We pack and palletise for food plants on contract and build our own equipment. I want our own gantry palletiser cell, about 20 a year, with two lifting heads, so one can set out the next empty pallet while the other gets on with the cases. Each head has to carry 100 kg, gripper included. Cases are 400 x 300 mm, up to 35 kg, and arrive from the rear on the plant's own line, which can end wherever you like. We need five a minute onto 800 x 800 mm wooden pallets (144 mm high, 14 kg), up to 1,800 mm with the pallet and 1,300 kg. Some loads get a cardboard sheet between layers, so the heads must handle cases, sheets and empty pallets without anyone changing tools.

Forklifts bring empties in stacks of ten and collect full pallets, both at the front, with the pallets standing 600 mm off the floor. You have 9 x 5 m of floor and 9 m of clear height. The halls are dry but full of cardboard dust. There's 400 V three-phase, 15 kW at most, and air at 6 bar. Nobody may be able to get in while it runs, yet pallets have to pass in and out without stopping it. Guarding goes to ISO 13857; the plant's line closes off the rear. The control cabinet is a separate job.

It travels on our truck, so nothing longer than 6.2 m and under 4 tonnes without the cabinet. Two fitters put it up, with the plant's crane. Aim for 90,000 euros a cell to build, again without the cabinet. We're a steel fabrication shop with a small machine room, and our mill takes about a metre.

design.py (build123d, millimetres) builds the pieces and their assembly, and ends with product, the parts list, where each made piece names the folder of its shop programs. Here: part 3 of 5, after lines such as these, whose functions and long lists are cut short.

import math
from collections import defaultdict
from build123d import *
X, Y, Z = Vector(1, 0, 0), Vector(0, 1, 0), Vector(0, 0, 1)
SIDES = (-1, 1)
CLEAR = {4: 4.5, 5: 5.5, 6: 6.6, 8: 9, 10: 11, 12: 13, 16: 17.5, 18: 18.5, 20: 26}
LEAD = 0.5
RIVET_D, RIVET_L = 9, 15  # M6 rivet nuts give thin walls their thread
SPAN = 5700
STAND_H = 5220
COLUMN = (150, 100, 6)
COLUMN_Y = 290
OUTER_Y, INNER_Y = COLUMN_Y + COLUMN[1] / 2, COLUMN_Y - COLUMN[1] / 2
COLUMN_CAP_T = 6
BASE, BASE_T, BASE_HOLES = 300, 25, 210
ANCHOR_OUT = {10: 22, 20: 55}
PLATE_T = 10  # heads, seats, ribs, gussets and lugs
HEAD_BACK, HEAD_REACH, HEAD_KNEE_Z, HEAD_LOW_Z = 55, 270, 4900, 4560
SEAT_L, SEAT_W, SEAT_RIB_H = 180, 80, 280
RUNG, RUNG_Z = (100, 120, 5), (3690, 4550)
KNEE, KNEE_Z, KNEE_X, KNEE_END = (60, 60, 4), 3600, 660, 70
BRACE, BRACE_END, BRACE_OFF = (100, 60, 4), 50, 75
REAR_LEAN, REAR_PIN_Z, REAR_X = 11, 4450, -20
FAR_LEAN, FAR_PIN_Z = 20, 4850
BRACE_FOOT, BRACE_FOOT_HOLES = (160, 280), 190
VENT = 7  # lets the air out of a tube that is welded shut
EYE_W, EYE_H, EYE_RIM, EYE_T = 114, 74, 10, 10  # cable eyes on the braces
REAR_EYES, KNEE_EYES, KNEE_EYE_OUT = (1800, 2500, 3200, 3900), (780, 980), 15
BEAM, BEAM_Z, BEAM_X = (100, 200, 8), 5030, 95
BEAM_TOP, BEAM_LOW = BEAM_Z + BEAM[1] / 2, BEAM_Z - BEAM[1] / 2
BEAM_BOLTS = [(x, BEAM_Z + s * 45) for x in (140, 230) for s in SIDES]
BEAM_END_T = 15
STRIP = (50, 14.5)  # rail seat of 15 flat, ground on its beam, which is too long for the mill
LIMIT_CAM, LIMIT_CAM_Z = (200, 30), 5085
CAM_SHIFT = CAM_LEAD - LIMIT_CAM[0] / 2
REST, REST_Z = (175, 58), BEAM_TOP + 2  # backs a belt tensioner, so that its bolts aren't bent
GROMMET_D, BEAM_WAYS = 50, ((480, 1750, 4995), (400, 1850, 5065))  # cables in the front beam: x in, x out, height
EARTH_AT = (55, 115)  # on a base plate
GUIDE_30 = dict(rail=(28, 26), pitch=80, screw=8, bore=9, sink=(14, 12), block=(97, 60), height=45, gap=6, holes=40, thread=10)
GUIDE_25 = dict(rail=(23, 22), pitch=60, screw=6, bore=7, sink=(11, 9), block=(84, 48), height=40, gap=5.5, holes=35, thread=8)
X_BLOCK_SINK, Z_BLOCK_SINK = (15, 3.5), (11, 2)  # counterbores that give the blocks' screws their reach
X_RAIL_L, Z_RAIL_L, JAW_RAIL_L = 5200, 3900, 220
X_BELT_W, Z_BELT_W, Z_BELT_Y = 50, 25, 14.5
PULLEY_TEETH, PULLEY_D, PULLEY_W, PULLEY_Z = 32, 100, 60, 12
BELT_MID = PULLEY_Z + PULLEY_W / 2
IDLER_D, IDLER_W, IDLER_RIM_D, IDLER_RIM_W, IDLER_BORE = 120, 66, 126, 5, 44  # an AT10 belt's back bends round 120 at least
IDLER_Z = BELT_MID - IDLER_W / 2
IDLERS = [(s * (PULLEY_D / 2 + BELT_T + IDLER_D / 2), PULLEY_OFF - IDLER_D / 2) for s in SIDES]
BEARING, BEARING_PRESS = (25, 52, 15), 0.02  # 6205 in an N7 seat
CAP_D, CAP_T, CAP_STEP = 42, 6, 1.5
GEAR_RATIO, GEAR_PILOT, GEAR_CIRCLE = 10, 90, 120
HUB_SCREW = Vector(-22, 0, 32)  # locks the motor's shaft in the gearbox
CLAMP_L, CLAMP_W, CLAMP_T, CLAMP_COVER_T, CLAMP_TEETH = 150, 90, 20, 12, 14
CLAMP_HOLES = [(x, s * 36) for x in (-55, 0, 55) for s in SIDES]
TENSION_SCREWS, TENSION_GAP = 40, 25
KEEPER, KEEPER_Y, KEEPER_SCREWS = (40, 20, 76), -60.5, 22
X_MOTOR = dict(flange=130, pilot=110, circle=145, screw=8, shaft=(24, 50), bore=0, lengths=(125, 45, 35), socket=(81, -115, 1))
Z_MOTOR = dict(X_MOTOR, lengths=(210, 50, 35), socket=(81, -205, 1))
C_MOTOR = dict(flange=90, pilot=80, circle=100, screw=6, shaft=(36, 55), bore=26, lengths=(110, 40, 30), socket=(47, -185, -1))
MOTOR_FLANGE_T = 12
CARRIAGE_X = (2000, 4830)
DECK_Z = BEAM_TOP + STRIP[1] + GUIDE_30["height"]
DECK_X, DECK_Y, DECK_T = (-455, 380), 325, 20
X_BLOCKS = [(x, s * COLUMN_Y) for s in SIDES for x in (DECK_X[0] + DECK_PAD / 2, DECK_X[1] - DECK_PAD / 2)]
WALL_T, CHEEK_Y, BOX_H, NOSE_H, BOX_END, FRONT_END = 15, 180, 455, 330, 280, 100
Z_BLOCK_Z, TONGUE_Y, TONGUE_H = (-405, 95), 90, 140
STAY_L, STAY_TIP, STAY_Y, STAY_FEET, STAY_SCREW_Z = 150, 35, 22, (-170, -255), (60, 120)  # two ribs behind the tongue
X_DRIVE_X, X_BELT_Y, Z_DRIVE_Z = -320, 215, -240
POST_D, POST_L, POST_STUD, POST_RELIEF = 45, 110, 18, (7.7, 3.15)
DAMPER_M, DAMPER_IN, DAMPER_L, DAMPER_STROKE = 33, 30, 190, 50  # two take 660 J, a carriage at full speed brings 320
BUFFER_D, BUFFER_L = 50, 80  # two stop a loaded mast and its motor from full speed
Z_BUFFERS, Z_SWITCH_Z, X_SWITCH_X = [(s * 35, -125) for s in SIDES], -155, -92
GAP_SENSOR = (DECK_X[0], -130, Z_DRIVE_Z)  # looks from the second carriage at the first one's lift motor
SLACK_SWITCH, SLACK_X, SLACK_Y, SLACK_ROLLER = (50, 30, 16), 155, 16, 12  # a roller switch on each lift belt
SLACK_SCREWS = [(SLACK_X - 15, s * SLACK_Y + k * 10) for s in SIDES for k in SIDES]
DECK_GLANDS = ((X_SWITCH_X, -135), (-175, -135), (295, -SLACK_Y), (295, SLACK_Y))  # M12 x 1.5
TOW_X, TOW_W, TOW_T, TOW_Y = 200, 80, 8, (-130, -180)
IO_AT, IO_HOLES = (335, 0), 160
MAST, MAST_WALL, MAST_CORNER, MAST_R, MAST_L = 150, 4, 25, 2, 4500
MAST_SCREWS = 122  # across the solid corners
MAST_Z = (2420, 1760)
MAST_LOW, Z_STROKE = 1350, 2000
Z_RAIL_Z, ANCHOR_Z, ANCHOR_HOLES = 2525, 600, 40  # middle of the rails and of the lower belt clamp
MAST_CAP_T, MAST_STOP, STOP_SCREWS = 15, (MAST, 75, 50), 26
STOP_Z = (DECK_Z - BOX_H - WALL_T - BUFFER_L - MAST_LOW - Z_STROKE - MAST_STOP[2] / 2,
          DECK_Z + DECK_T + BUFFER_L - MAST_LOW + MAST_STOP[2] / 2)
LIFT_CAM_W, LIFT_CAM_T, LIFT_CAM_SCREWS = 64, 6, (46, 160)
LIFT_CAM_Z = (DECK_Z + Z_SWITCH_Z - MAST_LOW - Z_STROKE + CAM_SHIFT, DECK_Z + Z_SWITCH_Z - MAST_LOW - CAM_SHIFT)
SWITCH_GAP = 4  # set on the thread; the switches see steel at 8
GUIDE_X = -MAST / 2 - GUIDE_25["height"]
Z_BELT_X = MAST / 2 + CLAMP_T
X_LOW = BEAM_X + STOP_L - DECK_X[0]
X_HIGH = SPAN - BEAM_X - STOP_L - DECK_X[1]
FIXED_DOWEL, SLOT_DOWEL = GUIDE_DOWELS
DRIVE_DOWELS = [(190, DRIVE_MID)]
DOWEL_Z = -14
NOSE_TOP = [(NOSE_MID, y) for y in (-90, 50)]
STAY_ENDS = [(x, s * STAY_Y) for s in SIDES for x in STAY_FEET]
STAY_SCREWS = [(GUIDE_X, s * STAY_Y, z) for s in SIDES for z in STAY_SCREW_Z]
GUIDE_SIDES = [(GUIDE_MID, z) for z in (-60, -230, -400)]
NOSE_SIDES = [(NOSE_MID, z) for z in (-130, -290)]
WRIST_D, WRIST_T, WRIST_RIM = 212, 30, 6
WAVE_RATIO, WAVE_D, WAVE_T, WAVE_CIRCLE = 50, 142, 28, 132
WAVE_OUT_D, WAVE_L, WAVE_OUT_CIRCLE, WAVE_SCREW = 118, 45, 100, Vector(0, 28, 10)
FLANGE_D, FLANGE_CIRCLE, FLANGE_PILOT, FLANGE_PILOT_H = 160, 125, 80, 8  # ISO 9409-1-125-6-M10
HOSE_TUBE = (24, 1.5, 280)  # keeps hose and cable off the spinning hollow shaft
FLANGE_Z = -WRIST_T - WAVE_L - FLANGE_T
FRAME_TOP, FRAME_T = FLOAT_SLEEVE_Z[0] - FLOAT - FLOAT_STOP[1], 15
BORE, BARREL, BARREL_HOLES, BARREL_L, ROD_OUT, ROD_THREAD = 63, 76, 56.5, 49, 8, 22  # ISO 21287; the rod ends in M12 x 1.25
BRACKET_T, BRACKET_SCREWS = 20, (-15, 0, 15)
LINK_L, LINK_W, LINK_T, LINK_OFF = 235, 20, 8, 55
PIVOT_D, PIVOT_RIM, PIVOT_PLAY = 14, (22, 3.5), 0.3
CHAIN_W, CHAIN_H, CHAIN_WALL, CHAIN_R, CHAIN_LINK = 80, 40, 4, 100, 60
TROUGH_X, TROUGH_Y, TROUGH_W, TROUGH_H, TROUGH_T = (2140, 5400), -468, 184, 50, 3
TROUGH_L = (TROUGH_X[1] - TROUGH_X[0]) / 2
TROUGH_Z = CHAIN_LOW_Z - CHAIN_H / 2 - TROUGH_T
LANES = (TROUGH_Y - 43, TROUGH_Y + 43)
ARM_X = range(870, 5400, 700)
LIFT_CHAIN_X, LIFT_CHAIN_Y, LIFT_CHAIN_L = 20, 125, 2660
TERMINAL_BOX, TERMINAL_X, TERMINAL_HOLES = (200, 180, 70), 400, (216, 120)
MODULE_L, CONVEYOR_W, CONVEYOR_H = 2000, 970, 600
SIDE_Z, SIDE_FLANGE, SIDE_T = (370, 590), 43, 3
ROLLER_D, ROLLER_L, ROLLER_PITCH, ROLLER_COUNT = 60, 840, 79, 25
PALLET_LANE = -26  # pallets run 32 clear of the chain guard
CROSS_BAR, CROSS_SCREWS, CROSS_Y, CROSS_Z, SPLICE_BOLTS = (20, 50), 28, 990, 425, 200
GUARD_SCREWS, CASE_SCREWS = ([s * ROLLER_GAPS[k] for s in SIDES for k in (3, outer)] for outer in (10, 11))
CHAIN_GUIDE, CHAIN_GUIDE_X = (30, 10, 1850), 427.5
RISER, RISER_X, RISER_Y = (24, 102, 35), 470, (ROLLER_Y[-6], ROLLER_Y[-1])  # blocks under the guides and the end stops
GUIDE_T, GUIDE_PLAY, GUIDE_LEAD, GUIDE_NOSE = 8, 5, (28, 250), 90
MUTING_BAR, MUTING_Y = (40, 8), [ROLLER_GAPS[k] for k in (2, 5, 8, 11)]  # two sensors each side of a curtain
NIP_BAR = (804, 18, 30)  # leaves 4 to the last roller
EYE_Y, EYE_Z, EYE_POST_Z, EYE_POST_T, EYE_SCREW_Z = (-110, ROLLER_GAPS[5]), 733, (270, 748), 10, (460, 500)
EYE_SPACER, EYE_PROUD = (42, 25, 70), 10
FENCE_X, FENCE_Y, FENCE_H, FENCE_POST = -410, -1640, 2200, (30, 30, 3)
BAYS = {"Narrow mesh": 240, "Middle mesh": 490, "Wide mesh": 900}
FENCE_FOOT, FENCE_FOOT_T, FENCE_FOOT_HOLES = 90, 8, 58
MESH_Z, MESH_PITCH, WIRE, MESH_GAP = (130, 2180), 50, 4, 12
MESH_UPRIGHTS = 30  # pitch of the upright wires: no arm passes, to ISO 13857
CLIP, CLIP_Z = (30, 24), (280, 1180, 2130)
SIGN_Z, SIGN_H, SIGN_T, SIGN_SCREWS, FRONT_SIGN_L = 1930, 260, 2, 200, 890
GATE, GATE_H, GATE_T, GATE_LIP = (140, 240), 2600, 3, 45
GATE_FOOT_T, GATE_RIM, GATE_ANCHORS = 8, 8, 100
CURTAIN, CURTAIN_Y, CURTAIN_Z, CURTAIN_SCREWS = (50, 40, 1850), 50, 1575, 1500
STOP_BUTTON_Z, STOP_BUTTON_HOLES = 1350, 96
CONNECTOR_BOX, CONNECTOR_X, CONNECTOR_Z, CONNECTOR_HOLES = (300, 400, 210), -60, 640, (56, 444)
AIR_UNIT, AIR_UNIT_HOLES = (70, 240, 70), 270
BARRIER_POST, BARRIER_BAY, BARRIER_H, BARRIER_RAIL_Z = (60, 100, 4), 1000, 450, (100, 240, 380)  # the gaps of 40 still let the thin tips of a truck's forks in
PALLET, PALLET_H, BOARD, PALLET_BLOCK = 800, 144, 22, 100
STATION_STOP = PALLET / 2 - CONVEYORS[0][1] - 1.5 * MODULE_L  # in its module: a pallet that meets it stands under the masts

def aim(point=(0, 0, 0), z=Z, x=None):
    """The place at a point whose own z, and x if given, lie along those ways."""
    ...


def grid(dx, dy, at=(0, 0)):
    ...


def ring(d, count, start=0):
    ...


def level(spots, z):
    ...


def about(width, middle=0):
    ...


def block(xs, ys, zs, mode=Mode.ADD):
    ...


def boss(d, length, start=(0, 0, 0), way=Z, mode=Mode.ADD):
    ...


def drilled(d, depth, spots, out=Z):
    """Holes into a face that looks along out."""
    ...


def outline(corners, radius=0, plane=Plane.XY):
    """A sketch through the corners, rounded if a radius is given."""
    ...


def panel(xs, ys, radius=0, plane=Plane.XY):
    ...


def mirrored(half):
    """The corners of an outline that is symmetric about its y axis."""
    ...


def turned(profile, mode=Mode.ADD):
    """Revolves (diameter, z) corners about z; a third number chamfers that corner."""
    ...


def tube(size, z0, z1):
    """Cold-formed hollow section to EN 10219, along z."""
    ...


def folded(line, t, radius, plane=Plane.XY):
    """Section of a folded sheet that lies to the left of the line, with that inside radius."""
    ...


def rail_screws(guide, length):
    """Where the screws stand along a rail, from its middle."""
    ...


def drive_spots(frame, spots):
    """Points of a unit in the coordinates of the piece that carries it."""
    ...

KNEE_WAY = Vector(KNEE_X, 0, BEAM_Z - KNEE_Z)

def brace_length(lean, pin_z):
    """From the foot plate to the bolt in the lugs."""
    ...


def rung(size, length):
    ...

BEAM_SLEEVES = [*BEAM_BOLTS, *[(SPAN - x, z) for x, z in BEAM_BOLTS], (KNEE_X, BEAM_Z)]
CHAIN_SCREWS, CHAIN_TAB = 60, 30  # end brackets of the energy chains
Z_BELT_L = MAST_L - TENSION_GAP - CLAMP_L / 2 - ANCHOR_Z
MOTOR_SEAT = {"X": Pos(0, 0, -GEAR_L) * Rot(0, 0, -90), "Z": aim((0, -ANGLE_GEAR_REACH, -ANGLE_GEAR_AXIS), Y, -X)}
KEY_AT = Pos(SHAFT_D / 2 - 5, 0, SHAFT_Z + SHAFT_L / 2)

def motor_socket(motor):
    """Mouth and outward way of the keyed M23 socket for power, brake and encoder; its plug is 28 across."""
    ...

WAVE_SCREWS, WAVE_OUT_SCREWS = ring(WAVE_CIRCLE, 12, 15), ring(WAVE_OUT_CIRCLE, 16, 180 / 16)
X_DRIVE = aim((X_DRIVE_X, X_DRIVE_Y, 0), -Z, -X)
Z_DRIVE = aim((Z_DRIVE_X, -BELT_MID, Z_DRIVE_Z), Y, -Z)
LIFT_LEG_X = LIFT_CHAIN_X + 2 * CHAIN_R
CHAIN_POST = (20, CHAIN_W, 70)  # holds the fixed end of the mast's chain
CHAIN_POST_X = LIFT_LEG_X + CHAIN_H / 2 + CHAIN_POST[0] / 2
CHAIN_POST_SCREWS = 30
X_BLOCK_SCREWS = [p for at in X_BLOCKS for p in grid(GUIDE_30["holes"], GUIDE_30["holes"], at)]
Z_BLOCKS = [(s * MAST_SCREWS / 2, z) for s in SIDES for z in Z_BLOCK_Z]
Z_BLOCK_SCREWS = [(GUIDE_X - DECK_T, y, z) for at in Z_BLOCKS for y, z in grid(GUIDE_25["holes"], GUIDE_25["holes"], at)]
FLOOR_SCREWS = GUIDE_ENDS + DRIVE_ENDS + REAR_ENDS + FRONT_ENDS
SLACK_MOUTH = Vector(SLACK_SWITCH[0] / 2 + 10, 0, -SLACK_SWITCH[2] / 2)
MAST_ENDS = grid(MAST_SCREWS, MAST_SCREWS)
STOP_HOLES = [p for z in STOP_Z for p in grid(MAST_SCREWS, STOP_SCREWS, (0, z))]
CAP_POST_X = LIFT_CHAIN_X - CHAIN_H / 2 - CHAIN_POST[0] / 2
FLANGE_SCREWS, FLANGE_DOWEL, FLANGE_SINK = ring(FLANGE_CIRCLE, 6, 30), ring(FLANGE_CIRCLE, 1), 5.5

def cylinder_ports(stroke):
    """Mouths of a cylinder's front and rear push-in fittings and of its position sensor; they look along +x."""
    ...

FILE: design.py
def make_nip_bar():
    with BuildPart() as bar:
        Box(*NIP_BAR)
    return bar.part


def make_riser():
    wide, length, high = RISER
    with BuildPart() as riser:
        block(about(wide), about(length), (0, high))
        drilled(CLEAR[10], high, level(grid(0, ROLLER_PITCH), high))
    return riser.part


def pallet_guide(side):
    """Leads a pallet in by its blocks, centres it, and stops it under the masts."""
    edge, back, end = PALLET_LANE + side * (PALLET / 2 + GUIDE_PLAY), side * CONVEYOR_W / 2, RISER_Y[0] + RISER[1] / 2
    mouth, nose = edge + side * GUIDE_LEAD[0], edge - side * GUIDE_NOSE
    with BuildPart() as guide:
        extrude(outline([(back, -end), (mouth, -end), (edge, GUIDE_LEAD[1] - end), (edge, STATION_STOP), (nose, STATION_STOP),
                         (nose, end), (back, end)], 4), GUIDE_T)
        for s in SIDES:
            drilled(CLEAR[10], GUIDE_T, level(grid(0, ROLLER_PITCH, (side * RISER_X, s * RISER_Y[0])), GUIDE_T))
    return guide.part


def make_narrow_guide():
    return pallet_guide(-1)


def make_wide_guide():
    """Lies over the chain guard and two of its screws."""
    with BuildPart() as guide:
        add(pallet_guide(1))
        drilled(CLEAR[12], GUIDE_T, [(CHAIN_GUIDE_X, y, GUIDE_T) for y in GUARD_SCREWS if abs(y) < RISER_Y[0]])
    return guide.part


def make_end_stop():
    with BuildPart() as stop:
        extrude(panel((PALLET / 2 - GUIDE_NOSE, CONVEYOR_W / 2), about(RISER[1]), 8), GUIDE_T)
        drilled(CLEAR[10], GUIDE_T, level(grid(0, ROLLER_PITCH, (RISER_X, 0)), GUIDE_T))
    return stop.part


def make_muting_bar():
    """Lies on two cross bars; its sensors look up between the rollers."""
    wide, thick = MUTING_BAR
    with BuildPart() as bar:
        block(about(wide), about(CROSS_Y + CROSS_BAR[0], CROSS_Y / 2), (0, thick))
        drilled(CLEAR[6], thick, [(0, y, thick) for y in (0, CROSS_Y)])
        drilled(18, thick, [(0, y, thick) for y in MUTING_Y])
    return bar.part


def make_photocell_post():
    low, top = EYE_POST_Z
    with BuildPart() as post:
        extrude(outline(mirrored([(14, low), (14, SIDE_Z[1] - 10), (30, CONVEYOR_H), (30, top)]), 4), EYE_POST_T)
        drilled(CLEAR[6], EYE_POST_T, [(0, z, EYE_POST_T) for z in EYE_SCREW_Z])
        drilled(18, EYE_POST_T, [(0, EYE_Z, EYE_POST_T)])
    return post.part


def make_photocell_spacer():
    out, wide, high = EYE_SPACER
    with BuildPart() as spacer:
        block(about(wide), about(high, sum(EYE_SCREW_Z) / 2), (0, out))
        drilled(CLEAR[6], out, [(0, z, out) for z in EYE_SCREW_Z])
    return spacer.part


def make_pallet():
    pitch = (PALLET - PALLET_BLOCK) / 2
    with BuildPart() as pallet:
        with BuildSketch():  # bottom boards
            Rectangle(PALLET, PALLET)
            with GridLocations(pitch, 0, 2, 1):
                Rectangle(pitch - PALLET_BLOCK, PALLET - 2 * PALLET_BLOCK, mode=Mode.SUBTRACT)
        extrude(amount=BOARD)
        with BuildSketch(Plane.XY.offset(BOARD)):  # blocks
            with GridLocations(pitch, pitch, 3, 3):
                Rectangle(PALLET_BLOCK, PALLET_BLOCK)
        extrude(amount=PALLET_H - 3 * BOARD)
        with BuildSketch(Plane.XY.offset(PALLET_H - 2 * BOARD)):  # stringers
            with GridLocations(0, pitch, 1, 3):
                Rectangle(PALLET, PALLET_BLOCK)
        extrude(amount=BOARD)
        with BuildSketch(Plane.XY.offset(PALLET_H - BOARD)):  # deck boards
            with GridLocations(pitch / 2, 0, 5, 1):
                Rectangle(PALLET_BLOCK, PALLET)
        extrude(amount=BOARD)
    return pallet.part


# ---------------------------------------------------------------- Guarding

SIGN_SCREW_Z = about(SIGN_SCREWS, SIGN_Z)
# On a corner post's second face the clips sit one wire further on, so that the rivet nuts miss each other
CORNER_CLIP_Z, CORNER_SIGN_Z = tuple(z - MESH_PITCH for z in CLIP_Z), about(SIGN_SCREWS - 2 * MESH_PITCH, SIGN_Z)
GATE_LINE = [(GATE[0], GATE[1] / 2 - GATE_LIP), (GATE[0], GATE[1] / 2), (0, GATE[1] / 2),
             (0, -GATE[1] / 2), (GATE[0], -GATE[1] / 2), (GATE[0], GATE_LIP - GATE[1] / 2)]


def fence_post(*faces):
    """Each face is its outward way and the heights of its rivet nuts."""
    with BuildPart() as post:
        tube(FENCE_POST, FENCE_FOOT_T, FENCE_H)
        for out, heights in faces:
            drilled(RIVET_D, FENCE_POST[2], [out * FENCE_POST[0] / 2 + Z * z for z in heights], out)
    return post.part


def make_fence_post():
    return fence_post((-Y, CLIP_Z + SIGN_SCREW_Z))


def make_corner_post():
    return fence_post((-Y, CLIP_Z + SIGN_SCREW_Z), (-X, CORNER_CLIP_Z + CORNER_SIGN_Z))


def make_fence_foot():
    with BuildPart() as foot:
        with BuildSketch():
            RectangleRounded(FENCE_FOOT, FENCE_FOOT, 8)
            with GridLocations(FENCE_FOOT_HOLES, FENCE_FOOT_HOLES, 2, 2):
                Circle(CLEAR[10] / 2, mode=Mode.SUBTRACT)
        extrude(amount=FENCE_FOOT_T)
    return foot.part


def make_mesh(bay):
    # Between two posts along x, y upward. The wires are drawn square and in one plane
    width, height = bay - MESH_GAP - WIRE, MESH_Z[1] - MESH_Z[0]
    across, up = math.ceil(width / MESH_UPRIGHTS), height // MESH_PITCH
    with BuildPart() as mesh:
        with BuildSketch(Plane((bay / 2, sum(MESH_Z) / 2, 0))):
            Rectangle(width + WIRE, height + WIRE)
            with GridLocations(width / across, MESH_PITCH, across, up):
                Rectangle(width / across - WIRE, MESH_PITCH - WIRE, mode=Mode.SUBTRACT)
        extrude(amount=WIRE, clean=False)
    return mesh.part


def make_mesh_clip():
    with BuildPart() as clip:
        block(about(CLIP[0]), about(CLIP[1]), (0, WIRE + 3))
        for s in SIDES:  # grooves for the edge wire and the cross wire of each panel
            block(about(WIRE, s * (MESH_GAP + WIRE) / 2), about(CLIP[1]), (0, WIRE), Mode.SUBTRACT)
            block((s * MESH_GAP / 2, s * CLIP[0]), about(WIRE), (0, WIRE), Mode.SUBTRACT)
        drilled(CLEAR[6], WIRE + 3, [(0, 0, WIRE + 3)])
    return clip.part


def sign(length, between, far_screws):
    """Screwed to two posts that stand so far apart."""
    edge = FENCE_POST[0] / 2
    with BuildPart() as strip:
        extrude(panel((-edge, length - edge), about(SIGN_H), 4), SIGN_T)
        for x, heights in ((0, SIGN_SCREW_Z), (between, far_screws)):
            drilled(CLEAR[6], SIGN_T, [(x, z - SIGN_Z, SIGN_T) for z in heights])
    return strip.part


def make_front_sign():
    return sign(FRONT_SIGN_L, BAYS["Middle mesh"] + BAYS["Narrow mesh"], SIGN_SCREW_Z)


def make_rear_sign():
    return sign(BAYS["Wide mesh"] + FENCE_POST[0], BAYS["Wide mesh"], CORNER_SIGN_Z)


def gate_post(side):
    """A lipped channel that opens along +x, toward the conveyor; the curtain stands on its side away from the robot."""
    with BuildPart() as post:
        extrude(folded(GATE_LINE, GATE_T, GATE_T, Plane.XY.offset(GATE_FOOT_T)), GATE_H - GATE_FOOT_T - GATE_T)
        drilled(CLEAR[6], GATE_T, [(0, side * CURTAIN_Y, z) for z in about(CURTAIN_SCREWS, CURTAIN_Z)], -X)
    return post.part


def make_curtain_post():
    return gate_post(1)


def make_button_post():
    with BuildPart() as post:
        add(gate_post(-1))
        drilled(RIVET_D, GATE_T, [(GATE[0] / 2, -GATE[1] / 2, z) for z in about(STOP_BUTTON_HOLES, STOP_BUTTON_Z)], -Y)
        drilled(17, GATE_T, [(GATE[0] / 2, -GATE[1] / 2, STOP_BUTTON_Z)], -Y)
    return post.part


def make_post_foot():
    with BuildPart() as foot:
        extrude(panel((-GATE_RIM, GATE[0] + GATE_RIM), about(GATE[1] + 2 * GATE_RIM), 8), GATE_FOOT_T)
        drilled(CLEAR[10], GATE_FOOT_T, level(grid(0, GATE_ANCHORS, (GATE[0] - 40, 0)), GATE_FOOT_T))
    return foot.part


def make_post_lid():
    with BuildPart() as lid:
        extrude(panel((0, GATE[0]), about(GATE[1]), 2 * GATE_T), GATE_T)
        drilled(CLEAR[18], GATE_T, [(GATE[0] / 2, 0, GATE_T)])
    return lid.part


def make_barrier_post():
    with BuildPart() as post:
        tube(BARRIER_POST, BASE_T, BARRIER_H - COLUMN_CAP_T)
    return post.part


def make_barrier_rail():
    return rung(BRACE, BARRIER_BAY - BARRIER_POST[0])


def make_barrier_cap():
    wide, deep, wall = BARRIER_POST
    with BuildPart() as cap:
        with BuildSketch():
            RectangleRounded(wide - wall, deep - wall, 6)
            Circle(VENT / 2, mode=Mode.SUBTRACT)
        extrude(amount=COLUMN_CAP_T)
    return cap.part


def make_light_curtain():
    deep, wide, high = CURTAIN
    with BuildPart() as bar:
        extrude(panel((0, deep), about(wide), 5), high / 2, both=True)
        block((deep - 1, deep), about(wide - 16), about(high - 60), Mode.SUBTRACT)  # window
        boss(14, 15, (deep / 2, 0, -high / 2), -Z)  # M12 socket
        drilled(6, 12, [(0, 0, z) for z in about(CURTAIN_SCREWS)], -X)
    return bar.part


def make_stop_box():
    with BuildPart() as box:
        extrude(panel(about(68), about(72), 6), 50)
        block(about(30), about(STOP_BUTTON_HOLES + 16), (0, 6))
        drilled(CLEAR[6], 6, level(grid(0, STOP_BUTTON_HOLES), 6))
        boss(16, 12, way=-Z)  # gland
    return box.part


def make_stop_button():
    with BuildPart() as button:
        turned([(0, 50), (24, 50), (24, 64), (40, 64), (40, 78, 5), (0, 78)])
    return button.part


def make_muting_lamp():
    with BuildPart() as lamp:
        turned([(0, -15), (18, -15), (18, 0), (50, 0), (50, 50, 12), (0, 50)])
    return lamp.part


def make_signal_tower():
    with BuildPart() as tower:
        turned([(0, -15), (18, -15), (18, 0), (50, 0), (50, 15, 5), (20, 15), (20, 180), (0, 180)])
        for z in range(180, 380, 50):
            turned([(0, z), (44, z, 2), (44, z + 50, 2), (0, z + 50)])
    return tower.part


# ---------------------------------------------------------------- Small bought parts

SENSOR_L = 65

def make_sensor():
    """M18 barrel with its face on z = 0 and an M12 socket behind."""
    with BuildPart() as sensor:
        turned([(0, -SENSOR_L), (12, -SENSOR_L), (12, -54), (18, -54), (18, 0, LEAD), (0, 0)])
    return sensor.part


def make_sensor_nut():
    with BuildPart() as nut:
        hexagon(24, 0, 4)
        boss(18, 4, mode=Mode.SUBTRACT)
    return nut.part


def make_rivet_nut():
    # Flush, with its top on z = 0; the bulge that setting forms behind the wall isn't drawn
    with BuildPart() as nut:
        turned([(6, -RIVET_L), (RIVET_D + 0.04, -RIVET_L, LEAD), (RIVET_D + 0.04, 0), (7, 0), (7, -5), (6, -5)])
    return nut.part


def make_cable_gland():
    with BuildPart() as gland:
        turned([(0, -8), (12, -8), (12, 0), (14, 0), (14, 20, 3), (0, 20)])
        hexagon(15, 0, 12)
        drilled(5.2, 28, [(0, 0, 20)])
    return gland.part


def make_grommet():
    """Its outer lip lies on z = 0."""
    d, wall = GROMMET_D, BEAM[2]
    with BuildPart() as grommet:
        turned([(d - 6, -wall - 3, 1), (d, -wall - 3), (d + 2, -wall), (d, -wall), (d, 0), (d + 10, 0), (d + 10, 4, 2), (d - 6, 4, 1)])
    return grommet.part


LUG_MOUTH = Vector(32, 0, 5)


def make_earth_lug():
    with BuildPart() as lug:
        boss(18, 1.5)
        block((0, LUG_MOUTH.X), about(8), (0, 1.5))
        boss(8, 14, LUG_MOUTH, -X)
        boss(10.5, 1.5, mode=Mode.SUBTRACT)
    return lug.part


def make_buffer():
    with BuildPart() as buffer:
        turned([(0, -13), (8, -13, 0.6), (8, 0), (BUFFER_D, 0), (BUFFER_D, BUFFER_L, 4), (0, BUFFER_L)])
    return buffer.part


IO_PORTS = [(0, (k - 3) * 20, 42) for k in range(7)]  # bus in, X, Z, gap, two belts, bus out


def make_bus_module():
    with BuildPart() as module:
        block(about(32), about(IO_HOLES + 16), (0, 8))
        block(about(32), about(IO_HOLES - 16), (8, 30))
        for mouth in IO_PORTS:
            boss(14, 12, mouth, -Z)
        drilled(CLEAR[6], 8, level(grid(0, IO_HOLES), 8))
    return module.part


def wall_box(size, holes, glands, shift=0):
    """A closed box on z = 0 with fixing lugs, a lid, and glands at (x, side of y, z, diameter)."""
    wide, high, deep = size
    with BuildPart() as box:
        extrude(panel(about(wide - 4, shift), about(high - 4), 6), deep - 12)
        extrude(panel(about(wide, shift), about(high), 8, Plane.XY.offset(deep - 12)), 12)
        with Locations(*level(grid(*holes), 3)):
            Box(26, 52, 6)
        drilled(CLEAR[6], 6, level(grid(*holes), 6))
        for x, side, z, d in glands:
            boss(d, 14, (x, side * (high / 2 - 2), z), Y * side)
    return box.part


TERMINAL_GLANDS = [(x, -1, 30, 20) for x in (-50, 0, 50)]
TRUNK_GLANDS = [(x + 20 * (k % 2), 1, 35 + k * 46, 30) for x in (-20, 40) for k in range(4)]  # M25
CONNECTOR_GLANDS = TRUNK_GLANDS + [(CONNECTOR_X + i * 40, -1, 35 + k * 35, 20) for i in range(-3, 4) for k in range(5)]  # M16
AIR_SEAT = aim((CONNECTOR_X - CONNECTOR_BOX[0] / 2 + 2, 0, 100), -X, Z)
AIR_SCREWS = grid(0, AIR_UNIT_HOLES)
AIR_OUTLETS = [(x, AIR_UNIT[1] / 2 + 15, z) for x, z in ((-18, 35), (18, 52), (18, 24))]  # its lead, and a hose for each gripper


def make_terminal_box():
    return wall_box(TERMINAL_BOX, TERMINAL_HOLES, TERMINAL_GLANDS)


def make_connector_box():
    with BuildPart() as box:
        add(wall_box(CONNECTOR_BOX, CONNECTOR_HOLES, CONNECTOR_GLANDS, CONNECTOR_X))
        with BuildSketch(Plane((CONNECTOR_X, 0, CONNECTOR_BOX[2]))):  # keyed heavy-duty sockets for the cabinet's leads
            with GridLocations(140, 85, 2, 4):
                RectangleRounded(93, 43, 5)
                RectangleRounded(83, 33, 2, mode=Mode.SUBTRACT)
        extrude(amount=28)
        drilled(6, 12, drive_spots(AIR_SEAT, AIR_SCREWS), -X)
    return box.part


def make_air_unit():
    """From the coupling along y: lockable shut-off valve, regulator, safety valve with soft start, pressure switch."""
    wide, length, high = AIR_UNIT
    with BuildPart() as unit:
        block(about(wide), about(AIR_UNIT_HOLES + 20), (0, 6))
        for k, (d, out) in enumerate(((45, 22), (40, 55), (30, 45), (28, 30))):
            y = (k - 1.5) * length / 4
            extrude(panel(about(wide), about(length / 4, y), 6), high)
            boss(d, out, (0, y, high))
        boss(16, 30, (20, -length / 2, high / 2), -Y)
        for mouth in AIR_OUTLETS:
            boss(17, 15, mouth, -Y)
        drilled(CLEAR[6], 6, level(AIR_SCREWS, 6))
    return unit.part


def hexagon(flats, z, height, mode=Mode.ADD):
    with BuildSketch(Plane.XY.offset(z)) as section:
        RegularPolygon(flats / 2, 6, major_radius=False)
    extrude(section.sketch, height, mode=mode)


def make_screw(m, length):
    """ISO 4762"""
    head, key = {4: (7, 3), 5: (8.5, 4), 6: (10, 5), 8: (13, 6), 10: (16, 8), 12: (18, 10)}[m]
    with BuildPart() as screw:
        turned([(0, -length), (m, -length, 0.6), (m, 0), (head, 0), (head, m, m / 12), (0, m)])
        hexagon(key, m, -0.55 * m, Mode.SUBTRACT)
    return screw.part


def make_bolt(m, length):
    """ISO 4017"""
    with BuildPart() as bolt:
        turned([(0, -length), (m, -length, 0.6), (m, 0), (0, 0)])
        hexagon(NUTS[m][0], 0, BOLT_HEADS[m])
    return bolt.part


NUTS = {10: (16, 8.4), 16: (24, 14.8), 20: (30, 18)}
BOLT_HEADS = {10: 6.4, 16: 10}
WASHER = (21, 37, 3)


def make_nut(m):
    """ISO 4032"""
    with BuildPart() as nut:
        hexagon(NUTS[m][0], 0, NUTS[m][1])
        boss(m, NUTS[m][1], mode=Mode.SUBTRACT)
    return nut.part


def make_set_screw():
    with BuildPart() as screw:
        turned([(0, -10), (6, -10, 0.6), (6, 0), (0, 0)])
        hexagon(3, 0, -3, Mode.SUBTRACT)
    return screw.part


def make_dowel(d, length):
    """ISO 2338, m6"""
    with BuildPart() as pin:
        turned([(0, 0), (d + 0.02, 0, d / 10), (d + 0.02, length, d / 10), (0, length)])
    return pin.part


def make_washer():
    """ISO 7089, M20"""
    with BuildPart() as washer:
        boss(WASHER[1], WASHER[2])
        boss(WASHER[0], WASHER[2], mode=Mode.SUBTRACT)
    return washer.part


def make_anchor(m):
    # A stud that is bonded into the concrete; only what stands above the floor is drawn
    with BuildPart() as stud:
        turned([(0, 0), (m, 0), (m, ANCHOR_OUT[m], 1), (0, ANCHOR_OUT[m])])
    return stud.part


# ---------------------------------------------------------------- Putting it together

places, bodies = defaultdict(list), defaultdict(list)
joins, joints, loops, couples, stops, drives, tools, mounted, carries = ([] for _ in range(9))
sockets = {}  # where cables end: body, point and outward way
UPRIGHT = aim(z=-Y, x=X)  # stands a piece that is drawn with y upward


class Bench:
    """Numbers the copies, and notes their places, their bodies and the order in which they go in."""

    def __init__(self, frame=Location(), body="frame", steps=None):
        self.frame, self.body, self.steps = frame, body, [] if steps is None else steps

    def at(self, place=Location(), body=None):
        return Bench(self.frame * place, body or self.body, self.steps)

    def aside(self, place=Location(), body=None):
        return Bench(self.frame * place, body or self.body)

    def point(self, point=(0, 0, 0)):
        return [round(v, 3) for v in (self.frame * Pos(Vector(point))).position]

    def way(self, way):
        return [round(v, 5) for v in (self.frame * Pos(way)).position - self.frame.position]

    def copy(self, piece, place=Location(), body=None):
        places[piece].append(self.frame * place)
        name = f"{piece}-{len(places[piece])}"
        bodies[body or self.body].append(name)
        return name

    def step(self, names, way=Z, travel=100):
        self.steps.append({"put": list(names), "from": self.way(way), "travel": travel} if self.steps else {"put": list(names)})
        return names

    def guide(self, names, *moves):
        self.steps.append({"put": list(names), "path": [self.way(move) for move in moves]})

    def thread(self, names):
        self.steps.append({"put": list(names), "in_place": "threaded"})
        return names

    def put(self, piece, place=Location(), way=Z, travel=100, body=None, **joined):
        name, = self.step([self.copy(piece, place, body)], way, travel)
        joins.extend([name, other, how] for how, others in joined.items() for other in others)
        return name

    def row(self, piece, row, way=Z, travel=100, body=None, **joined):
        names = self.step([self.copy(piece, place, body) for place in row], way, travel)
        joins.extend([name, other, how] for name in names for how, others in joined.items() for other in others)
        return names

    def fit(self, piece, spots, out=Z, travel=40, **joined):
        return self.row(piece, [aim(p, out) for p in spots], out, travel, **joined)

    def rivet_nuts(self, wall, spots, out=Z):
        self.fit("Rivet nut", spots, out, RIVET_L + 2, crimp=[wall])

    def earth(self, name):
        """A lug on bare metal, under a screw of its own."""
        self.put("Earth lug", travel=20)
        self.screws(10, 20, [(0, 0, 1.5)])
        self.socket(f"{name} earth", LUG_MOUTH, X)

    def screws(self, m, length, spots, out=Z):
        """All screws go in with medium threadlocker."""
        return self.fit(f"Screw M{m}x{length}", spots, out, length + 2)

    def bolts(self, grip, spots, out):
        self.fit(f"Bolt M16x{grip + 20}", spots, out, grip + 22)
        self.fit("Nut M16", [Vector(p) - out * grip for p in spots], -out, 22)

    def anchors(self, m, plate, spots):
        mounted.extend(self.fit(f"Anchor M{m}", level(spots, 0), travel=7 * m))
        if m == 20:
            self.fit("Washer", level(spots, plate))
        self.fit(f"Nut M{m}", level(spots, plate + WASHER[2] * (m == 20)))

    def mount(self, group, name, way=Z, travel=100):
        self.steps.append({"group": name, "steps": group.steps})
        self.step(["@" + name], way, travel)

    def joint(self, name, kind, moves, axis=Z, at=(0, 0, 0), **more):
        joints.append({"name": name, "type": kind, "on": self.body, "moves": moves, "at": self.point(at), "axis": self.way(axis), **more})

    def socket(self, name, point, out):
        sockets[name] = (self.body, Vector(self.point(point)), Vector(self.way(out)))

    def sensor(self, name, piece, spot, looks, proud):
        face = Vector(spot) + looks * proud
        self.fit(piece, [face], looks, SENSOR_L)
        self.fit("Sensor nut", [spot], looks, SENSOR_L)
        self.socket(name, face - looks * SENSOR_L, -looks)


REAR_FRAME = Pos(REAR_X, OUTER_Y) * Rot(0, 0, 90)


def brace_foot_x(lean, pin_z):
    return BRACE_OFF + (pin_z - BASE_T) * math.tan(math.radians(lean))


def brace_place(lean, pin_z):
    return Pos(brace_foot_x(lean, pin_z), 0, BASE_T) * Rot(0, -lean, 0)


CONNECTOR_SEAT = REAR_FRAME * brace_place(REAR_LEAN, REAR_PIN_Z) * Pos(0, -BRACE[1] / 2, CONNECTOR_Z) * UPRIGHT


def knee_place(side):
    return aim((0, side * (OUTER_Y + KNEE[1] / 2), KNEE_Z), KNEE_WAY, Y.cross(KNEE_WAY))


def weld_stand(jig, column_piece):
    """A ladder of two columns; the heads reach out along x. All seams are MAG fillet welds."""
    columns, face = [], COLUMN[0] / 2
    for s in SIDES:
        leg = jig.at(Pos(0, s * COLUMN_Y))
        column = leg.put(column_piece, way=Y * s, weld=rungs if columns else [])
        base = leg.put("Base plate", way=-Z, weld=[column])
        for out, half in ((X, face), (-X, face), (Y, COLUMN[1] / 2), (-Y, COLUMN[1] / 2)):
            leg.put("Foot gusset", aim(out * half + Z * BASE_T, out.cross(Z), out), out, weld=[column, base])
        leg.put("Column cap", Pos(0, 0, STAND_H - COLUMN_CAP_T), weld=[column])
        head = jig.put("Head plate", Pos(0, s * (OUTER_Y + PLATE_T / 2) + PLATE_T / 2, HEAD_LOW_Z) * UPRIGHT, Y * s, weld=[column])
        seat = jig.put("Beam seat", Pos(face, s * (OUTER_Y - SEAT_W / 2), BEAM_LOW - PLATE_T), X, 250, weld=[column, head])
        leg.put("Seat rib", aim((face, -s * 20, BEAM_LOW - PLATE_T), Y, X), X, 250, weld=[column, seat])
        if column_piece == "Near column":
            leg.put("Long sleeve", aim((0, -COLUMN[1] / 2, KNEE_Z), Y), Y * s, 110, weld=[column])
        if not columns:
            rungs = jig.row("Rung", [aim((0, 0, z), Y, X) for z in RUNG_Z], Y, weld=[column])
        columns.append(column)
        mounted.append(base)
    return columns


def weld_lugs(jig, column, pin_z):
    for s in SIDES:
        jig.put("Brace lug", Pos(0, s * (BRACE[1] + PLATE_T) / 2, pin_z) * UPRIGHT, Y * s, weld=[column])


def weld_brace(jig, piece, lean, pin_z, onto):
    table = jig.aside()
    brace = table.put(piece, brace_place(lean, pin_z), weld=onto)
    table.put("Short sleeve", aim((BRACE_OFF, -BRACE[1] / 2, pin_z), Y), Y, weld=[brace])
    mounted.append(table.put("Brace foot", Pos(brace_foot_x(lean, pin_z), 0), -Z, weld=[brace]))
    jig.mount(table, f"{brace} with foot", X, 200)
    return brace


def fix_brace(site, lean, pin_z):
    grip = BRACE[1] + 2 * PLATE_T
    site.bolts(grip, [(BRACE_OFF, grip / 2, pin_z)], Y)
    site.anchors(20, BASE_T, grid(0, BRACE_FOOT_HOLES, (brace_foot_x(lean, pin_z), 0)))


def erect_stands(site):
    near = site.aside()
    weld_lugs(near.at(REAR_FRAME), weld_stand(near, "Near column")[1], REAR_PIN_Z)
    site.mount(near, "near stand")
    site.at(aim(Vector(*EARTH_AT, BASE_T) + Y * COLUMN_Y, Z, Y)).earth("portal")
    rear = site.aside(REAR_FRAME)
    rear_brace = weld_brace(rear, "Rear brace", REAR_LEAN, REAR_PIN_Z, [])
    rear.at(brace_place(REAR_LEAN, REAR_PIN_Z)).row("Cable eye", [Pos((BRACE[0] + EYE_H) / 2, 0, z) for z in REAR_EYES], X, weld=[rear_brace])
    site.mount(rear, "rear brace", Y, 200)
    fix_brace(site.at(REAR_FRAME), REAR_LEAN, REAR_PIN_Z)

    far = site.aside()
    columns = weld_stand(far.at(Pos(SPAN, 0) * Rot(0, 0, 180)), "Far column")[::-1]
    frames, cross = [Pos(SPAN + COLUMN[0] / 2, s * COLUMN_Y) for s in SIDES], []
    for frame, column in zip(frames, columns):
        jig = far.at(frame)
        weld_lugs(jig, column, FAR_PIN_Z)
        tie = jig.put("Brace tie", aim((0, 0, RUNG_Z[0]), X, Z), X, weld=[column])
        brace = weld_brace(jig, "Far brace", FAR_LEAN, FAR_PIN_Z, [tie, *cross])
        if not cross:
            place = brace_place(FAR_LEAN, FAR_PIN_Z) * aim((0, COLUMN_Y, brace_length(FAR_LEAN, RUNG_Z[0])), Y, Z)
            cross = [jig.put("Brace rung", place, Y, weld=[brace])]
    site.mount(far, "far stand")
    for frame in frames:
        fix_brace(site.at(frame), FAR_LEAN, FAR_PIN_Z)
    feet = [p for x in (0, SPAN) for s in SIDES for p in grid(BASE_HOLES, BASE_HOLES, (x, s * COLUMN_Y))]
    site.anchors(20, BASE_T, feet)
    site.at(CONNECTOR_SEAT).rivet_nuts(rear_brace, level(grid(*CONNECTOR_HOLES), 0))


def hoist_beams(site):
    """Both beams with their rails and blocks, the knee braces, and the two boxes."""
    rail_z = BEAM_TOP + STRIP[1]
    for s, piece in zip(SIDES, ("Front beam", "Rear beam")):
        jig = site.aside(Pos(0, s * COLUMN_Y))
        beam = jig.put(piece, aim((0, 0, BEAM_Z), X, Y))
        for x, out in ((BEAM_X, -X), (SPAN - BEAM_X, X)):
            end = jig.put("Beam end", aim(Vector(x, 0, BEAM_Z) + out * BEAM_END_T / 2, X * -s, Y * -s), out, weld=[beam])
            if s > 0:
                back = Vector(x, X_BELT_Y + CLAMP_T + PLATE_T - COLUMN_Y, REST_Z) - out * REST[0] / 2
                jig.put("Tensioner rest", Pos(back) * UPRIGHT, weld=[end])
        jig.fit("Long sleeve", [(x, -BEAM[0] / 2, z) for x, z in BEAM_SLEEVES], Y, 110, weld=[beam])
        jig.put("Rail strip", Pos(SPAN / 2, 0, BEAM_TOP), weld=[beam])
        if s < 0:
            jig.row("Limit cam", [aim((x + X_SWITCH_X - k * CAM_SHIFT, BEAM[0] / 2, LIMIT_CAM_Z), Y, X)
                                  for k, x in zip(SIDES, (X_LOW, X_HIGH))], Y, weld=[beam])
            arms = jig.row("Trough arm", [aim((x, -BEAM[0] / 2, TROUGH_Z), -X, -Y) for x in ARM_X], -Y, weld=[beam])
            for start in (TROUGH_X[0] + TROUGH_L, TROUGH_X[0]):
                trough = jig.put("Trough", aim((start, TROUGH_Y + COLUMN_Y, TROUGH_Z), X, Y),
                                 weld=[arm for arm, x in zip(arms, ARM_X) if start < x < start + TROUGH_L])
            for y in LANES:
                jig.rivet_nuts(trough, level(grid(0, CHAIN_SCREWS, (start + CHAIN_TAB / 2, y + COLUMN_Y)), TROUGH_Z + TROUGH_T))
            jig.fit("Grommet", [(x, 0, BEAM_LOW) for x, _, _ in BEAM_WAYS], -Z)
            jig.fit("Grommet", [(x, -BEAM[0] / 2, z) for _, x, z in BEAM_WAYS], -Y)
        jig.put("X rail", Pos(SPAN / 2, 0, rail_z))
        jig.screws(8, 25, [(SPAN / 2 + x, 0, rail_z + GUIDE_30["rail"][1] - GUIDE_30["sink"][1]) for x in rail_screws(GUIDE_30, X_RAIL_L)])
        for n in (2, 1):
            for x in sorted({CARRIAGE_X[n - 1] + x for x, _ in X_BLOCKS}, reverse=True):
                jig.guide([jig.copy("Block 30", Pos(x, 0, rail_z), f"carriage {n}")], X * (BEAM_X + 75 - x), Z * 100)
        site.mount(jig, piece.lower(), Z, 400)
        site.bolts(BEAM[0] + PLATE_T, [(at, s * INNER_Y, z) for x, z in BEAM_BOLTS for at in (x, SPAN - x)], Y * -s)

        knee = site.aside(knee_place(s))
        strut = knee.put("Knee brace")
        knee.fit("Short sleeve", [(0, -KNEE[1] / 2, z) for z in (0, KNEE_WAY.length)], Y, 70, weld=[strut])
        if s < 0:
            knee.row("Cable eye", [Pos(-(KNEE[0] + EYE_H) / 2, -KNEE_EYE_OUT, z) for z in KNEE_EYES], -X, weld=[strut])
        site.mount(knee, f"{strut} with sleeves", Y * s)
        site.bolts(BEAM[0] + KNEE[1], [(0, s * INNER_Y, KNEE_Z), (KNEE_X, s * INNER_Y, BEAM_Z)], Y * -s)
    buffers = buffer_posts(site, BEAM_X, DECK_Z + DECK_T / 2)

    for piece, place, size, holes, glands in (
            ("Terminal box", Pos(TERMINAL_X, -OUTER_Y, BEAM_Z) * UPRIGHT, TERMINAL_BOX, TERMINAL_HOLES, TERMINAL_GLANDS),
            ("Connector box", CONNECTOR_SEAT, CONNECTOR_BOX, CONNECTOR_HOLES, CONNECTOR_GLANDS)):
        wall = site.at(place)
        wall.put(piece)
        wall.screws(6, 16, level(grid(*holes), 6))
        for k, (x, up, z, _) in enumerate(glands):
            wall.socket(f"{piece} {k}", (x, up * (size[1] / 2 + 12), z), Y * up)
    air = site.at(CONNECTOR_SEAT * AIR_SEAT)
    air.put("Air unit")
    air.screws(6, 16, level(AIR_SCREWS, 6))
    for k, mouth in enumerate(AIR_OUTLETS):
        air.socket(f"Air unit {k}", mouth, Y)
    return buffers[0]


def buffer_posts(bench, x, z):
    """Two hydraulic dampers on their posts; gives their rods."""
    bench.fit("Buffer post", [(x, s * COLUMN_Y, z) for s in SIDES], X)
    seats = [bench.at(aim((x + POST_L, s * COLUMN_Y, z), X)) for s in SIDES]
    return [seat.step([seat.copy("Damper"), seat.copy("Damper rod")], Z, DAMPER_IN + 5)[1] for seat in seats]


def fit_motor(bench, axis, motor, name):
    """A servo motor on the flange at the bench's origin; gives its stator and its rotor."""
    stator, rotor = bench.copy(f"{axis} stator"), bench.copy(f"{axis} rotor", body=f"{name} rotor")
    bench.step([stator, rotor, bench.copy(f"{axis} brake"), bench.copy(f"{axis} encoder")], -Z, 70)
    bench.screws(motor["screw"], 25, level(ring(motor["circle"], 4, 45), -MOTOR_FLANGE_T), -Z)
    bench.joint(f"{name} rotor", "hinge", f"{name} rotor")
    bench.socket(name, *motor_socket(motor))
    return stator, rotor


def fit_belt_drive(bench, axis, motor, name):
    """Gearbox, motor, pulley and idlers on a plate whose pulley side is the bench's z = 0."""
    gear, turning = bench.at(Pos(0, 0, -DECK_T)), f"{name} pulley"
    output, sun = gear.copy(f"{axis} gear output", body=turning), gear.copy(f"{axis} gear input", MOTOR_SEAT[axis], f"{name} rotor")
    gear.step([gear.copy(f"{axis} gear case"), output, sun], -Z)
    bench.screws(8, 30, level(ring(GEAR_CIRCLE, 4, 45), 0))
    stator, rotor = fit_motor(gear.at(MOTOR_SEAT[axis]), axis, motor, name)
    gear.at(MOTOR_SEAT[axis], f"{name} rotor").fit("Set screw", [HUB_SCREW], -X, 60)
    shaft = bench.at(body=turning)
    gear.put("Key", KEY_AT, X, 10, turning)
    pulley = shaft.put("Pulley", Pos(0, 0, PULLEY_Z), travel=PULLEY_W + 2)
    shaft.put("End cap", Pos(0, 0, PULLEY_Z + PULLEY_W - CAP_STEP), travel=20)
    shaft.screws(12, 30, [(0, 0, PULLEY_Z + PULLEY_W + CAP_T)])
    bench.joint(turning, "hinge", turning, at=(0, 0, BELT_MID))
    couples.append({"follows": f"{name} rotor", "drive": turning, "ratio": GEAR_RATIO, "between": [sun, output], "unit": True})

    idlers, rows = [], (IDLER_Z, IDLER_Z + IDLER_W - BEARING[2])
    for k, spot in enumerate(IDLERS, 1):
        wheel, hand, stud = f"{name} idler {k}", bench.aside(Pos(*spot)), bench.at(Pos(*spot))
        idlers.append(hand.put("Idler", Pos(0, 0, IDLER_Z), body=wheel))
        for z, s in zip(rows, SIDES):
            outer = hand.copy("Bearing outer ring", Pos(0, 0, z), wheel)
            hand.step([outer, hand.copy("Bearing inner ring", Pos(0, 0, z))], Z * s, 20)
            joins.append([outer, idlers[-1], "press"])
            if s < 0:
                hand.put("Idler spacer", Pos(0, 0, z + BEARING[2]))
        hand.put("Idler pin", way=-Z)
        bench.mount(hand, wheel, Z, 80)
        stud.put("End cap", Pos(0, 0, IDLER_Z + IDLER_W), travel=20)
        stud.screws(12, 100, [(0, 0, IDLER_Z + IDLER_W + CAP_STEP + CAP_T)])
        stud.joint(wheel, "hinge", wheel, at=(0, 0, BELT_MID))
    return [stator, rotor], pulley, idlers


def couple_belt(name, pulley, idlers, strand, wraps):
    """An omega drive: the pulley's teeth pull on the open belt, and the idlers on its back turn the other way."""
    for k, idler in enumerate(idlers, 1):
        couples.append({"follows": f"{name} idler {k}", "drive": name, "between": [idler, strand], "friction": True})
    for wrap in wraps:
        couples.append({"follows": f"{name} pulley", "drive": f"{name} idler 1", "between": [pulley, idlers[0]], "belt": wrap, "crossed": True})


def cover_clamp(bench, piece):
    """The cover seats on the block, and shuts the belt's teeth in their grooves."""
    bench.put(piece, travel=30)
    bench.screws(8, 25, level(CLAMP_HOLES, CLAMP_COVER_T))


def fit_tensioner(bench):
    """A belt clamp that two screws draw along the bench's x, toward a plate."""
    bench.put("Belt tensioner", travel=30)
    spots = [Vector(CLAMP_L / 2 + TENSION_GAP, s * TENSION_SCREWS / 2, -CLAMP_T / 2) for s in SIDES]
    bench.row("Nut M10", [aim(p, -X, Y) for p in spots], Z, 30)
    bench.fit("Bolt M10x60", [p + X * BEAM_END_T for p in spots], X, 62)


def build_carriage(site, n):
    bench = site.aside(Pos(CARRIAGE_X[n - 1], 0, DECK_Z), f"carriage {n}")
    deck = bench.put("Deck")
    travel = fit_belt_drive(bench.at(X_DRIVE), "X", X_MOTOR, f"X{n}")
    bench.fit("Dowel 8x30", level([FIXED_DOWEL] + DRIVE_DOWELS, DOWEL_Z), press=[deck])
    lift_unit = bench.aside()
    lift_unit.put("Drive plate")
    lift = fit_belt_drive(lift_unit.at(Z_DRIVE), "Z", Z_MOTOR, f"Z{n}")
    lift_unit.at(Z_DRIVE).put("Belt keeper", way=-Y)
    lift_unit.at(Z_DRIVE).screws(6, 90, level(grid(KEEPER_SCREWS, 0, (0, KEEPER_Y)), KEEPER[2]))
    bench.mount(lift_unit, f"lift drive {n}", -Z, 30)
    guide_unit = bench.aside()
    guide_plate = guide_unit.put("Guide plate")
    guide_unit.fit("Dowel 8x30", level([SLOT_DOWEL], DOWEL_Z), press=[guide_plate])
    bench.mount(guide_unit, f"guide plate {n}", -Z, TONGUE_H + 20)
    bench.row("Block 25", [aim((-MAST / 2, y, z), -X, Z) for y, z in Z_BLOCKS], X, 30)
    bench.screws(6, 25, [Vector(p) + X * Z_BLOCK_SINK[1] for p in Z_BLOCK_SCREWS], -X)
    bench.row("Guide stay", [Pos(0, s * STAY_Y) for s in SIDES])
    bench.screws(8, 35, STAY_SCREWS, X)
    bench.screws(8, 35, level(STAY_ENDS, 0), -Z)
    bench.sensor(f"Z{n} switch", "Proximity switch", (GUIDE_X, 0, Z_SWITCH_Z), X, GUIDE_25["height"] - LIFT_CAM_T - SWITCH_GAP)
    bench.put("Nose plate", way=-X)
    if n == 2:
        bench.sensor("gap sensor", "Distance sensor", GAP_SENSOR, -X, 6)
    for s, piece in zip(SIDES, ("Front cheek", "Rear cheek")):
        bench.put(piece, way=Y * s)
        bench.screws(8, 30, [(x, s * (CHEEK_Y + WALL_T), z) for x, z in GUIDE_SIDES + NOSE_SIDES], Y * s)
    bench.screws(8, 35, level(FLOOR_SCREWS + NOSE_TOP, DECK_T))
    under, flank = -BOX_H - WALL_T, CHEEK_Y + WALL_T
    bench.put("Floor plate", Pos(0, 0, under), -Z)
    bench.screws(8, 30, level(FLOOR_SCREWS, under), -Z)
    buffers = [buffer_posts(bench, DECK_X[1], DECK_T / 2)[0]]
    for z, out in ((under, -Z), (DECK_T, Z)):
        buffers.append(bench.fit("Buffer", level(Z_BUFFERS, z), out)[0])
    bench.fit("Cable gland", level(DECK_GLANDS, DECK_T))
    bench.sensor(f"X{n} switch", "Proximity switch", (X_SWITCH_X, -flank, LIMIT_CAM_Z - DECK_Z), -Y, INNER_Y - PLATE_T - SWITCH_GAP - flank)
    bench.put(("Long tow arm", "Short tow arm")[n - 1], Pos(TOW_X, 0, DECK_T))
    bench.screws(8, 25, [(TOW_X, y, DECK_T + TOW_T) for y in TOW_Y])
    fit_chain_post(bench.at(Pos(CHAIN_POST_X, LIFT_CHAIN_Y, DECK_T)))
    module = bench.at(Pos(*IO_AT, DECK_T))
    module.put("Bus module")
    module.screws(6, 20, level(grid(0, IO_HOLES), 8))
    for k, mouth in enumerate(IO_PORTS):
        module.socket(f"Bus module {n} {k}", mouth, Z)
    site.mount(bench, f"carriage {n}", Z, 600)
    site.at(bench.frame, bench.body).screws(8, 25, level(X_BLOCK_SCREWS, DECK_T - X_BLOCK_SINK[1]))
    return deck, buffers, travel, lift


def fit_chain_post(bench):
    bench.put("Chain post")
    bench.screws(6, 80, level(grid(0, CHAIN_POST_SCREWS), CHAIN_POST[2]))


def build_mast(site, n, buffers, lift):
    foot, body = Pos(CARRIAGE_X[n - 1], 0, MAST_Z[n - 1]), f"mast {n}"
    bench, mast = site.aside(foot, body), site.at(foot, body)
    carriage = site.at(Pos(CARRIAGE_X[n - 1], 0, DECK_Z), f"carriage {n}")
    bench.put("Mast")
    bench.row("Z rail", [aim((-MAST / 2, s * MAST_SCREWS / 2, Z_RAIL_Z), -X, Z) for s in SIDES], -X)
    seat = -MAST / 2 - GUIDE_25["rail"][1] + GUIDE_25["sink"][1]
    bench.screws(6, 25, [(seat, s * MAST_SCREWS / 2, Z_RAIL_Z + z) for s in SIDES for z in rail_screws(GUIDE_25, Z_RAIL_L)], -X)
    for z in LIFT_CAM_Z:
        cam = bench.at(aim((-MAST / 2, 0, z), -X, Y))
        cam.put("Lift cam")
        cam.screws(4, 10, level(grid(*LIFT_CAM_SCREWS), LIFT_CAM_T))
    site.mount(bench, body, -Z, MAST_Z[n - 1] - 100)  # from below; from above it would need 9.8 m of height

    stop_bars = mast.row("Mast stop", [Pos(0, -MAST / 2, z) for z in STOP_Z], -Y, 30)
    mast.screws(10, 90, [(x, -MAST / 2 - MAST_STOP[1], z) for x, z in STOP_HOLES], -Y)
    top = MAST_L + MAST_CAP_T
    mast.put("Mast cap", Pos(0, 0, MAST_L))
    mast.screws(10, 35, level(MAST_ENDS, top))
    fit_chain_post(mast.at(Pos(CAP_POST_X, LIFT_CHAIN_Y, top)))
    ends = [aim((Z_BELT_X, 0, z), X, Z) for z in (ANCHOR_Z, ANCHOR_Z + Z_BELT_L)]
    fit_tensioner(mast.at(ends[1]))
    mast.put("Belt anchor", ends[0], X)
    mast.at(ends[0]).screws(10, 35, level(grid(ANCHOR_HOLES, MAST_SCREWS), 0))
    strands, wraps = zip(*[mast.thread([mast.copy("Z belt", ends[0] * Pos(0, -s * Z_BELT_Y)),
                                        carriage.copy("Z belt loop", Z_DRIVE * Pos(0, 0, BELT_MID + s * Z_BELT_Y))]) for s in SIDES])
    for end in ends:
        cover_clamp(mast.at(end), "Twin clamp cover")
    for s in SIDES:
        switch = carriage.at(Pos(SLACK_X, s * SLACK_Y, -BOX_H - WALL_T))
        switch.step([switch.copy("Belt switch"), switch.copy("Switch plunger")], X, 20)
        switch.socket(f"Z{n} belt {s}", SLACK_MOUTH, X)
    carriage.screws(5, 25, level(SLACK_SCREWS, -BOX_H - WALL_T - SLACK_SWITCH[2]), -Z)

    rise = CHAIN_POST[2] - CHAIN_TAB
    run = mast.at(aim((LIFT_CHAIN_X, LIFT_CHAIN_Y, top + rise), X, -Z))
    bend = carriage.at(aim((LIFT_LEG_X, LIFT_CHAIN_Y, DECK_T + rise), X, -Z))
    lane = ("Lift", "Long lift")[n - 1]
    mast.thread([run.copy(f"{lane} chain run"), bend.copy(f"{lane} chain bend")])
    screw_chain(run, -1)
    screw_chain(bend, 1)

    motor, pulley, idlers = lift
    low = MAST_LOW - MAST_Z[n - 1]
    carriage.joint(f"Z{n}", "slide", body, range=[low, low + Z_STROKE])
    stops.append({"joint": f"Z{n}", "at": low + Z_STROKE, "between": [stop_bars[0], buffers[1]]})
    stops.append({"joint": f"Z{n}", "at": low, "between": [stop_bars[1], buffers[2]]})
    couple_belt(f"Z{n}", pulley, idlers, strands[0], wraps)
    # 14.7 N m x 10 x 0.94 on a pitch radius of 51; the amplifier limits the peak to what twelve belt teeth bear.
    # The brake's 20 N m is that force too, and twice the load; the controller tests it at each start.
    # The mast is let down onto its buffers before the motor or a belt is changed
    drives.append({"joint": f"Z{n}", "by": motor, "rated": 2700, "peak": 3900, "speed": 1380, "brake": True})
    return mast


def screw_chain(bench, tab, length=12):
    bench.screws(6, length, level(grid(0, CHAIN_SCREWS, (-CHAIN_TAB / 2, 0)), tab * (CHAIN_H / 2 - CHAIN_WALL)), Z * -tab)


def build_wrist(mast, n):
    name, body = f"C{n}", f"wrist {n}"
    bench = mast.aside()
    bench.put("Wrist housing")
    gear = bench.at(Pos(0, 0, -WRIST_T))
    generator, output = gear.copy("Wave generator", body=f"{name} rotor"), gear.copy("Wave output", body=body)
    gear.step([gear.copy("Wave case"), output, generator], -Z, 30)
    gear.screws(5, 40, level(WAVE_SCREWS, -WAVE_T), -Z)
    stator, rotor = fit_motor(bench.at(aim(z=-Z, x=X)), "C", C_MOTOR, name)
    gear.at(body=f"{name} rotor").fit("Set screw", [WAVE_SCREW], Y, 100)
    mast.mount(bench, f"wrist drive {n}", -Z, 200)
    mast.screws(10, 55, level(MAST_ENDS, -WRIST_T - WRIST_RIM), -Z)
    wrist = mast.at(Pos(0, 0, FLANGE_Z), body)
    hand = wrist.aside()
    flange = hand.put("Tool flange")
    hand.put("Hose tube", Pos(0, 0, FLANGE_PILOT_H), glue=[flange])
    wrist.mount(hand, f"tool flange {n}", -Z, HOSE_TUBE[2] + 20)
    wrist.screws(5, 25, level(WAVE_OUT_SCREWS, FLANGE_SINK), -Z)
    wrist.fit("Dowel 10x24", level(FLANGE_DOWEL, 10), -Z, press=[flange])
    mast.joint(name, "hinge", body, at=(0, 0, -WRIST_T - WAVE_T / 2), range=[-180, 180])
    couples.append({"follows": f"{name} rotor", "drive": name, "ratio": -WAVE_RATIO, "between": [generator, output], "unit": True})
    # 2.4 N m x 50 x 0.8; the peak is the reducer's
    drives.append({"joint": name, "by": [stator, rotor], "rated": 96, "peak": 280, "speed": 350, "brake": True})
    tools.append({"on": flange, "at": wrist.point(), "payload_kg": 100})
    return wrist


def pivot_bushes(bench, spots, out, screw, travel, piece="Pivot bush", thick=LINK_T):
    """Bushes that their screws clamp to a face."""
    bench.row(piece, [aim(p, -out) for p in spots], out, travel)
    bench.fit(f"Screw M8x{screw}", [Vector(p) + out * (thick + 2 * PIVOT_PLAY + PIVOT_RIM[1]) for p in spots], out, travel)

def build_cylinder(hand, kind, stroke, out, speed, name):
    """A cylinder on its bracket; gives the barrel and the rod, which stands so far out."""
    hand.put(f"{kind} bracket")
    pair = hand.step([hand.copy(f"{kind} cylinder"), hand.copy(f"{kind} piston", Pos(0, 0, out), name)], Z, 20)
    hand.screws(8, 35, level(grid(BARREL_HOLES, BARREL_HOLES), -BRACKET_T), -Z)
    hand.joint(name, "slide", name, range=[-out, stroke - out])
    stops.extend({"joint": name, "at": end, "between": pair} for end in (-out, stroke - out))
    # 6 bar on the piston, less friction; throttled to what the end caps bear
    drives.append({"joint": name, "by": pair, "rated": 1680, "peak": 1750, "speed": speed})
    for k, mouth in enumerate(cylinder_ports(stroke)):
        hand.socket(f"{name} {k}", mouth, X)
    return pair


def mount_cylinder(seat, hand, height, way, name):
    seat.mount(hand, f"{name} cylinder", way, 60)
    seat.screws(8, 30, [(x, -height - FRAME_T, -BRACKET_T / 2) for x in BRACKET_SCREWS], -Y)
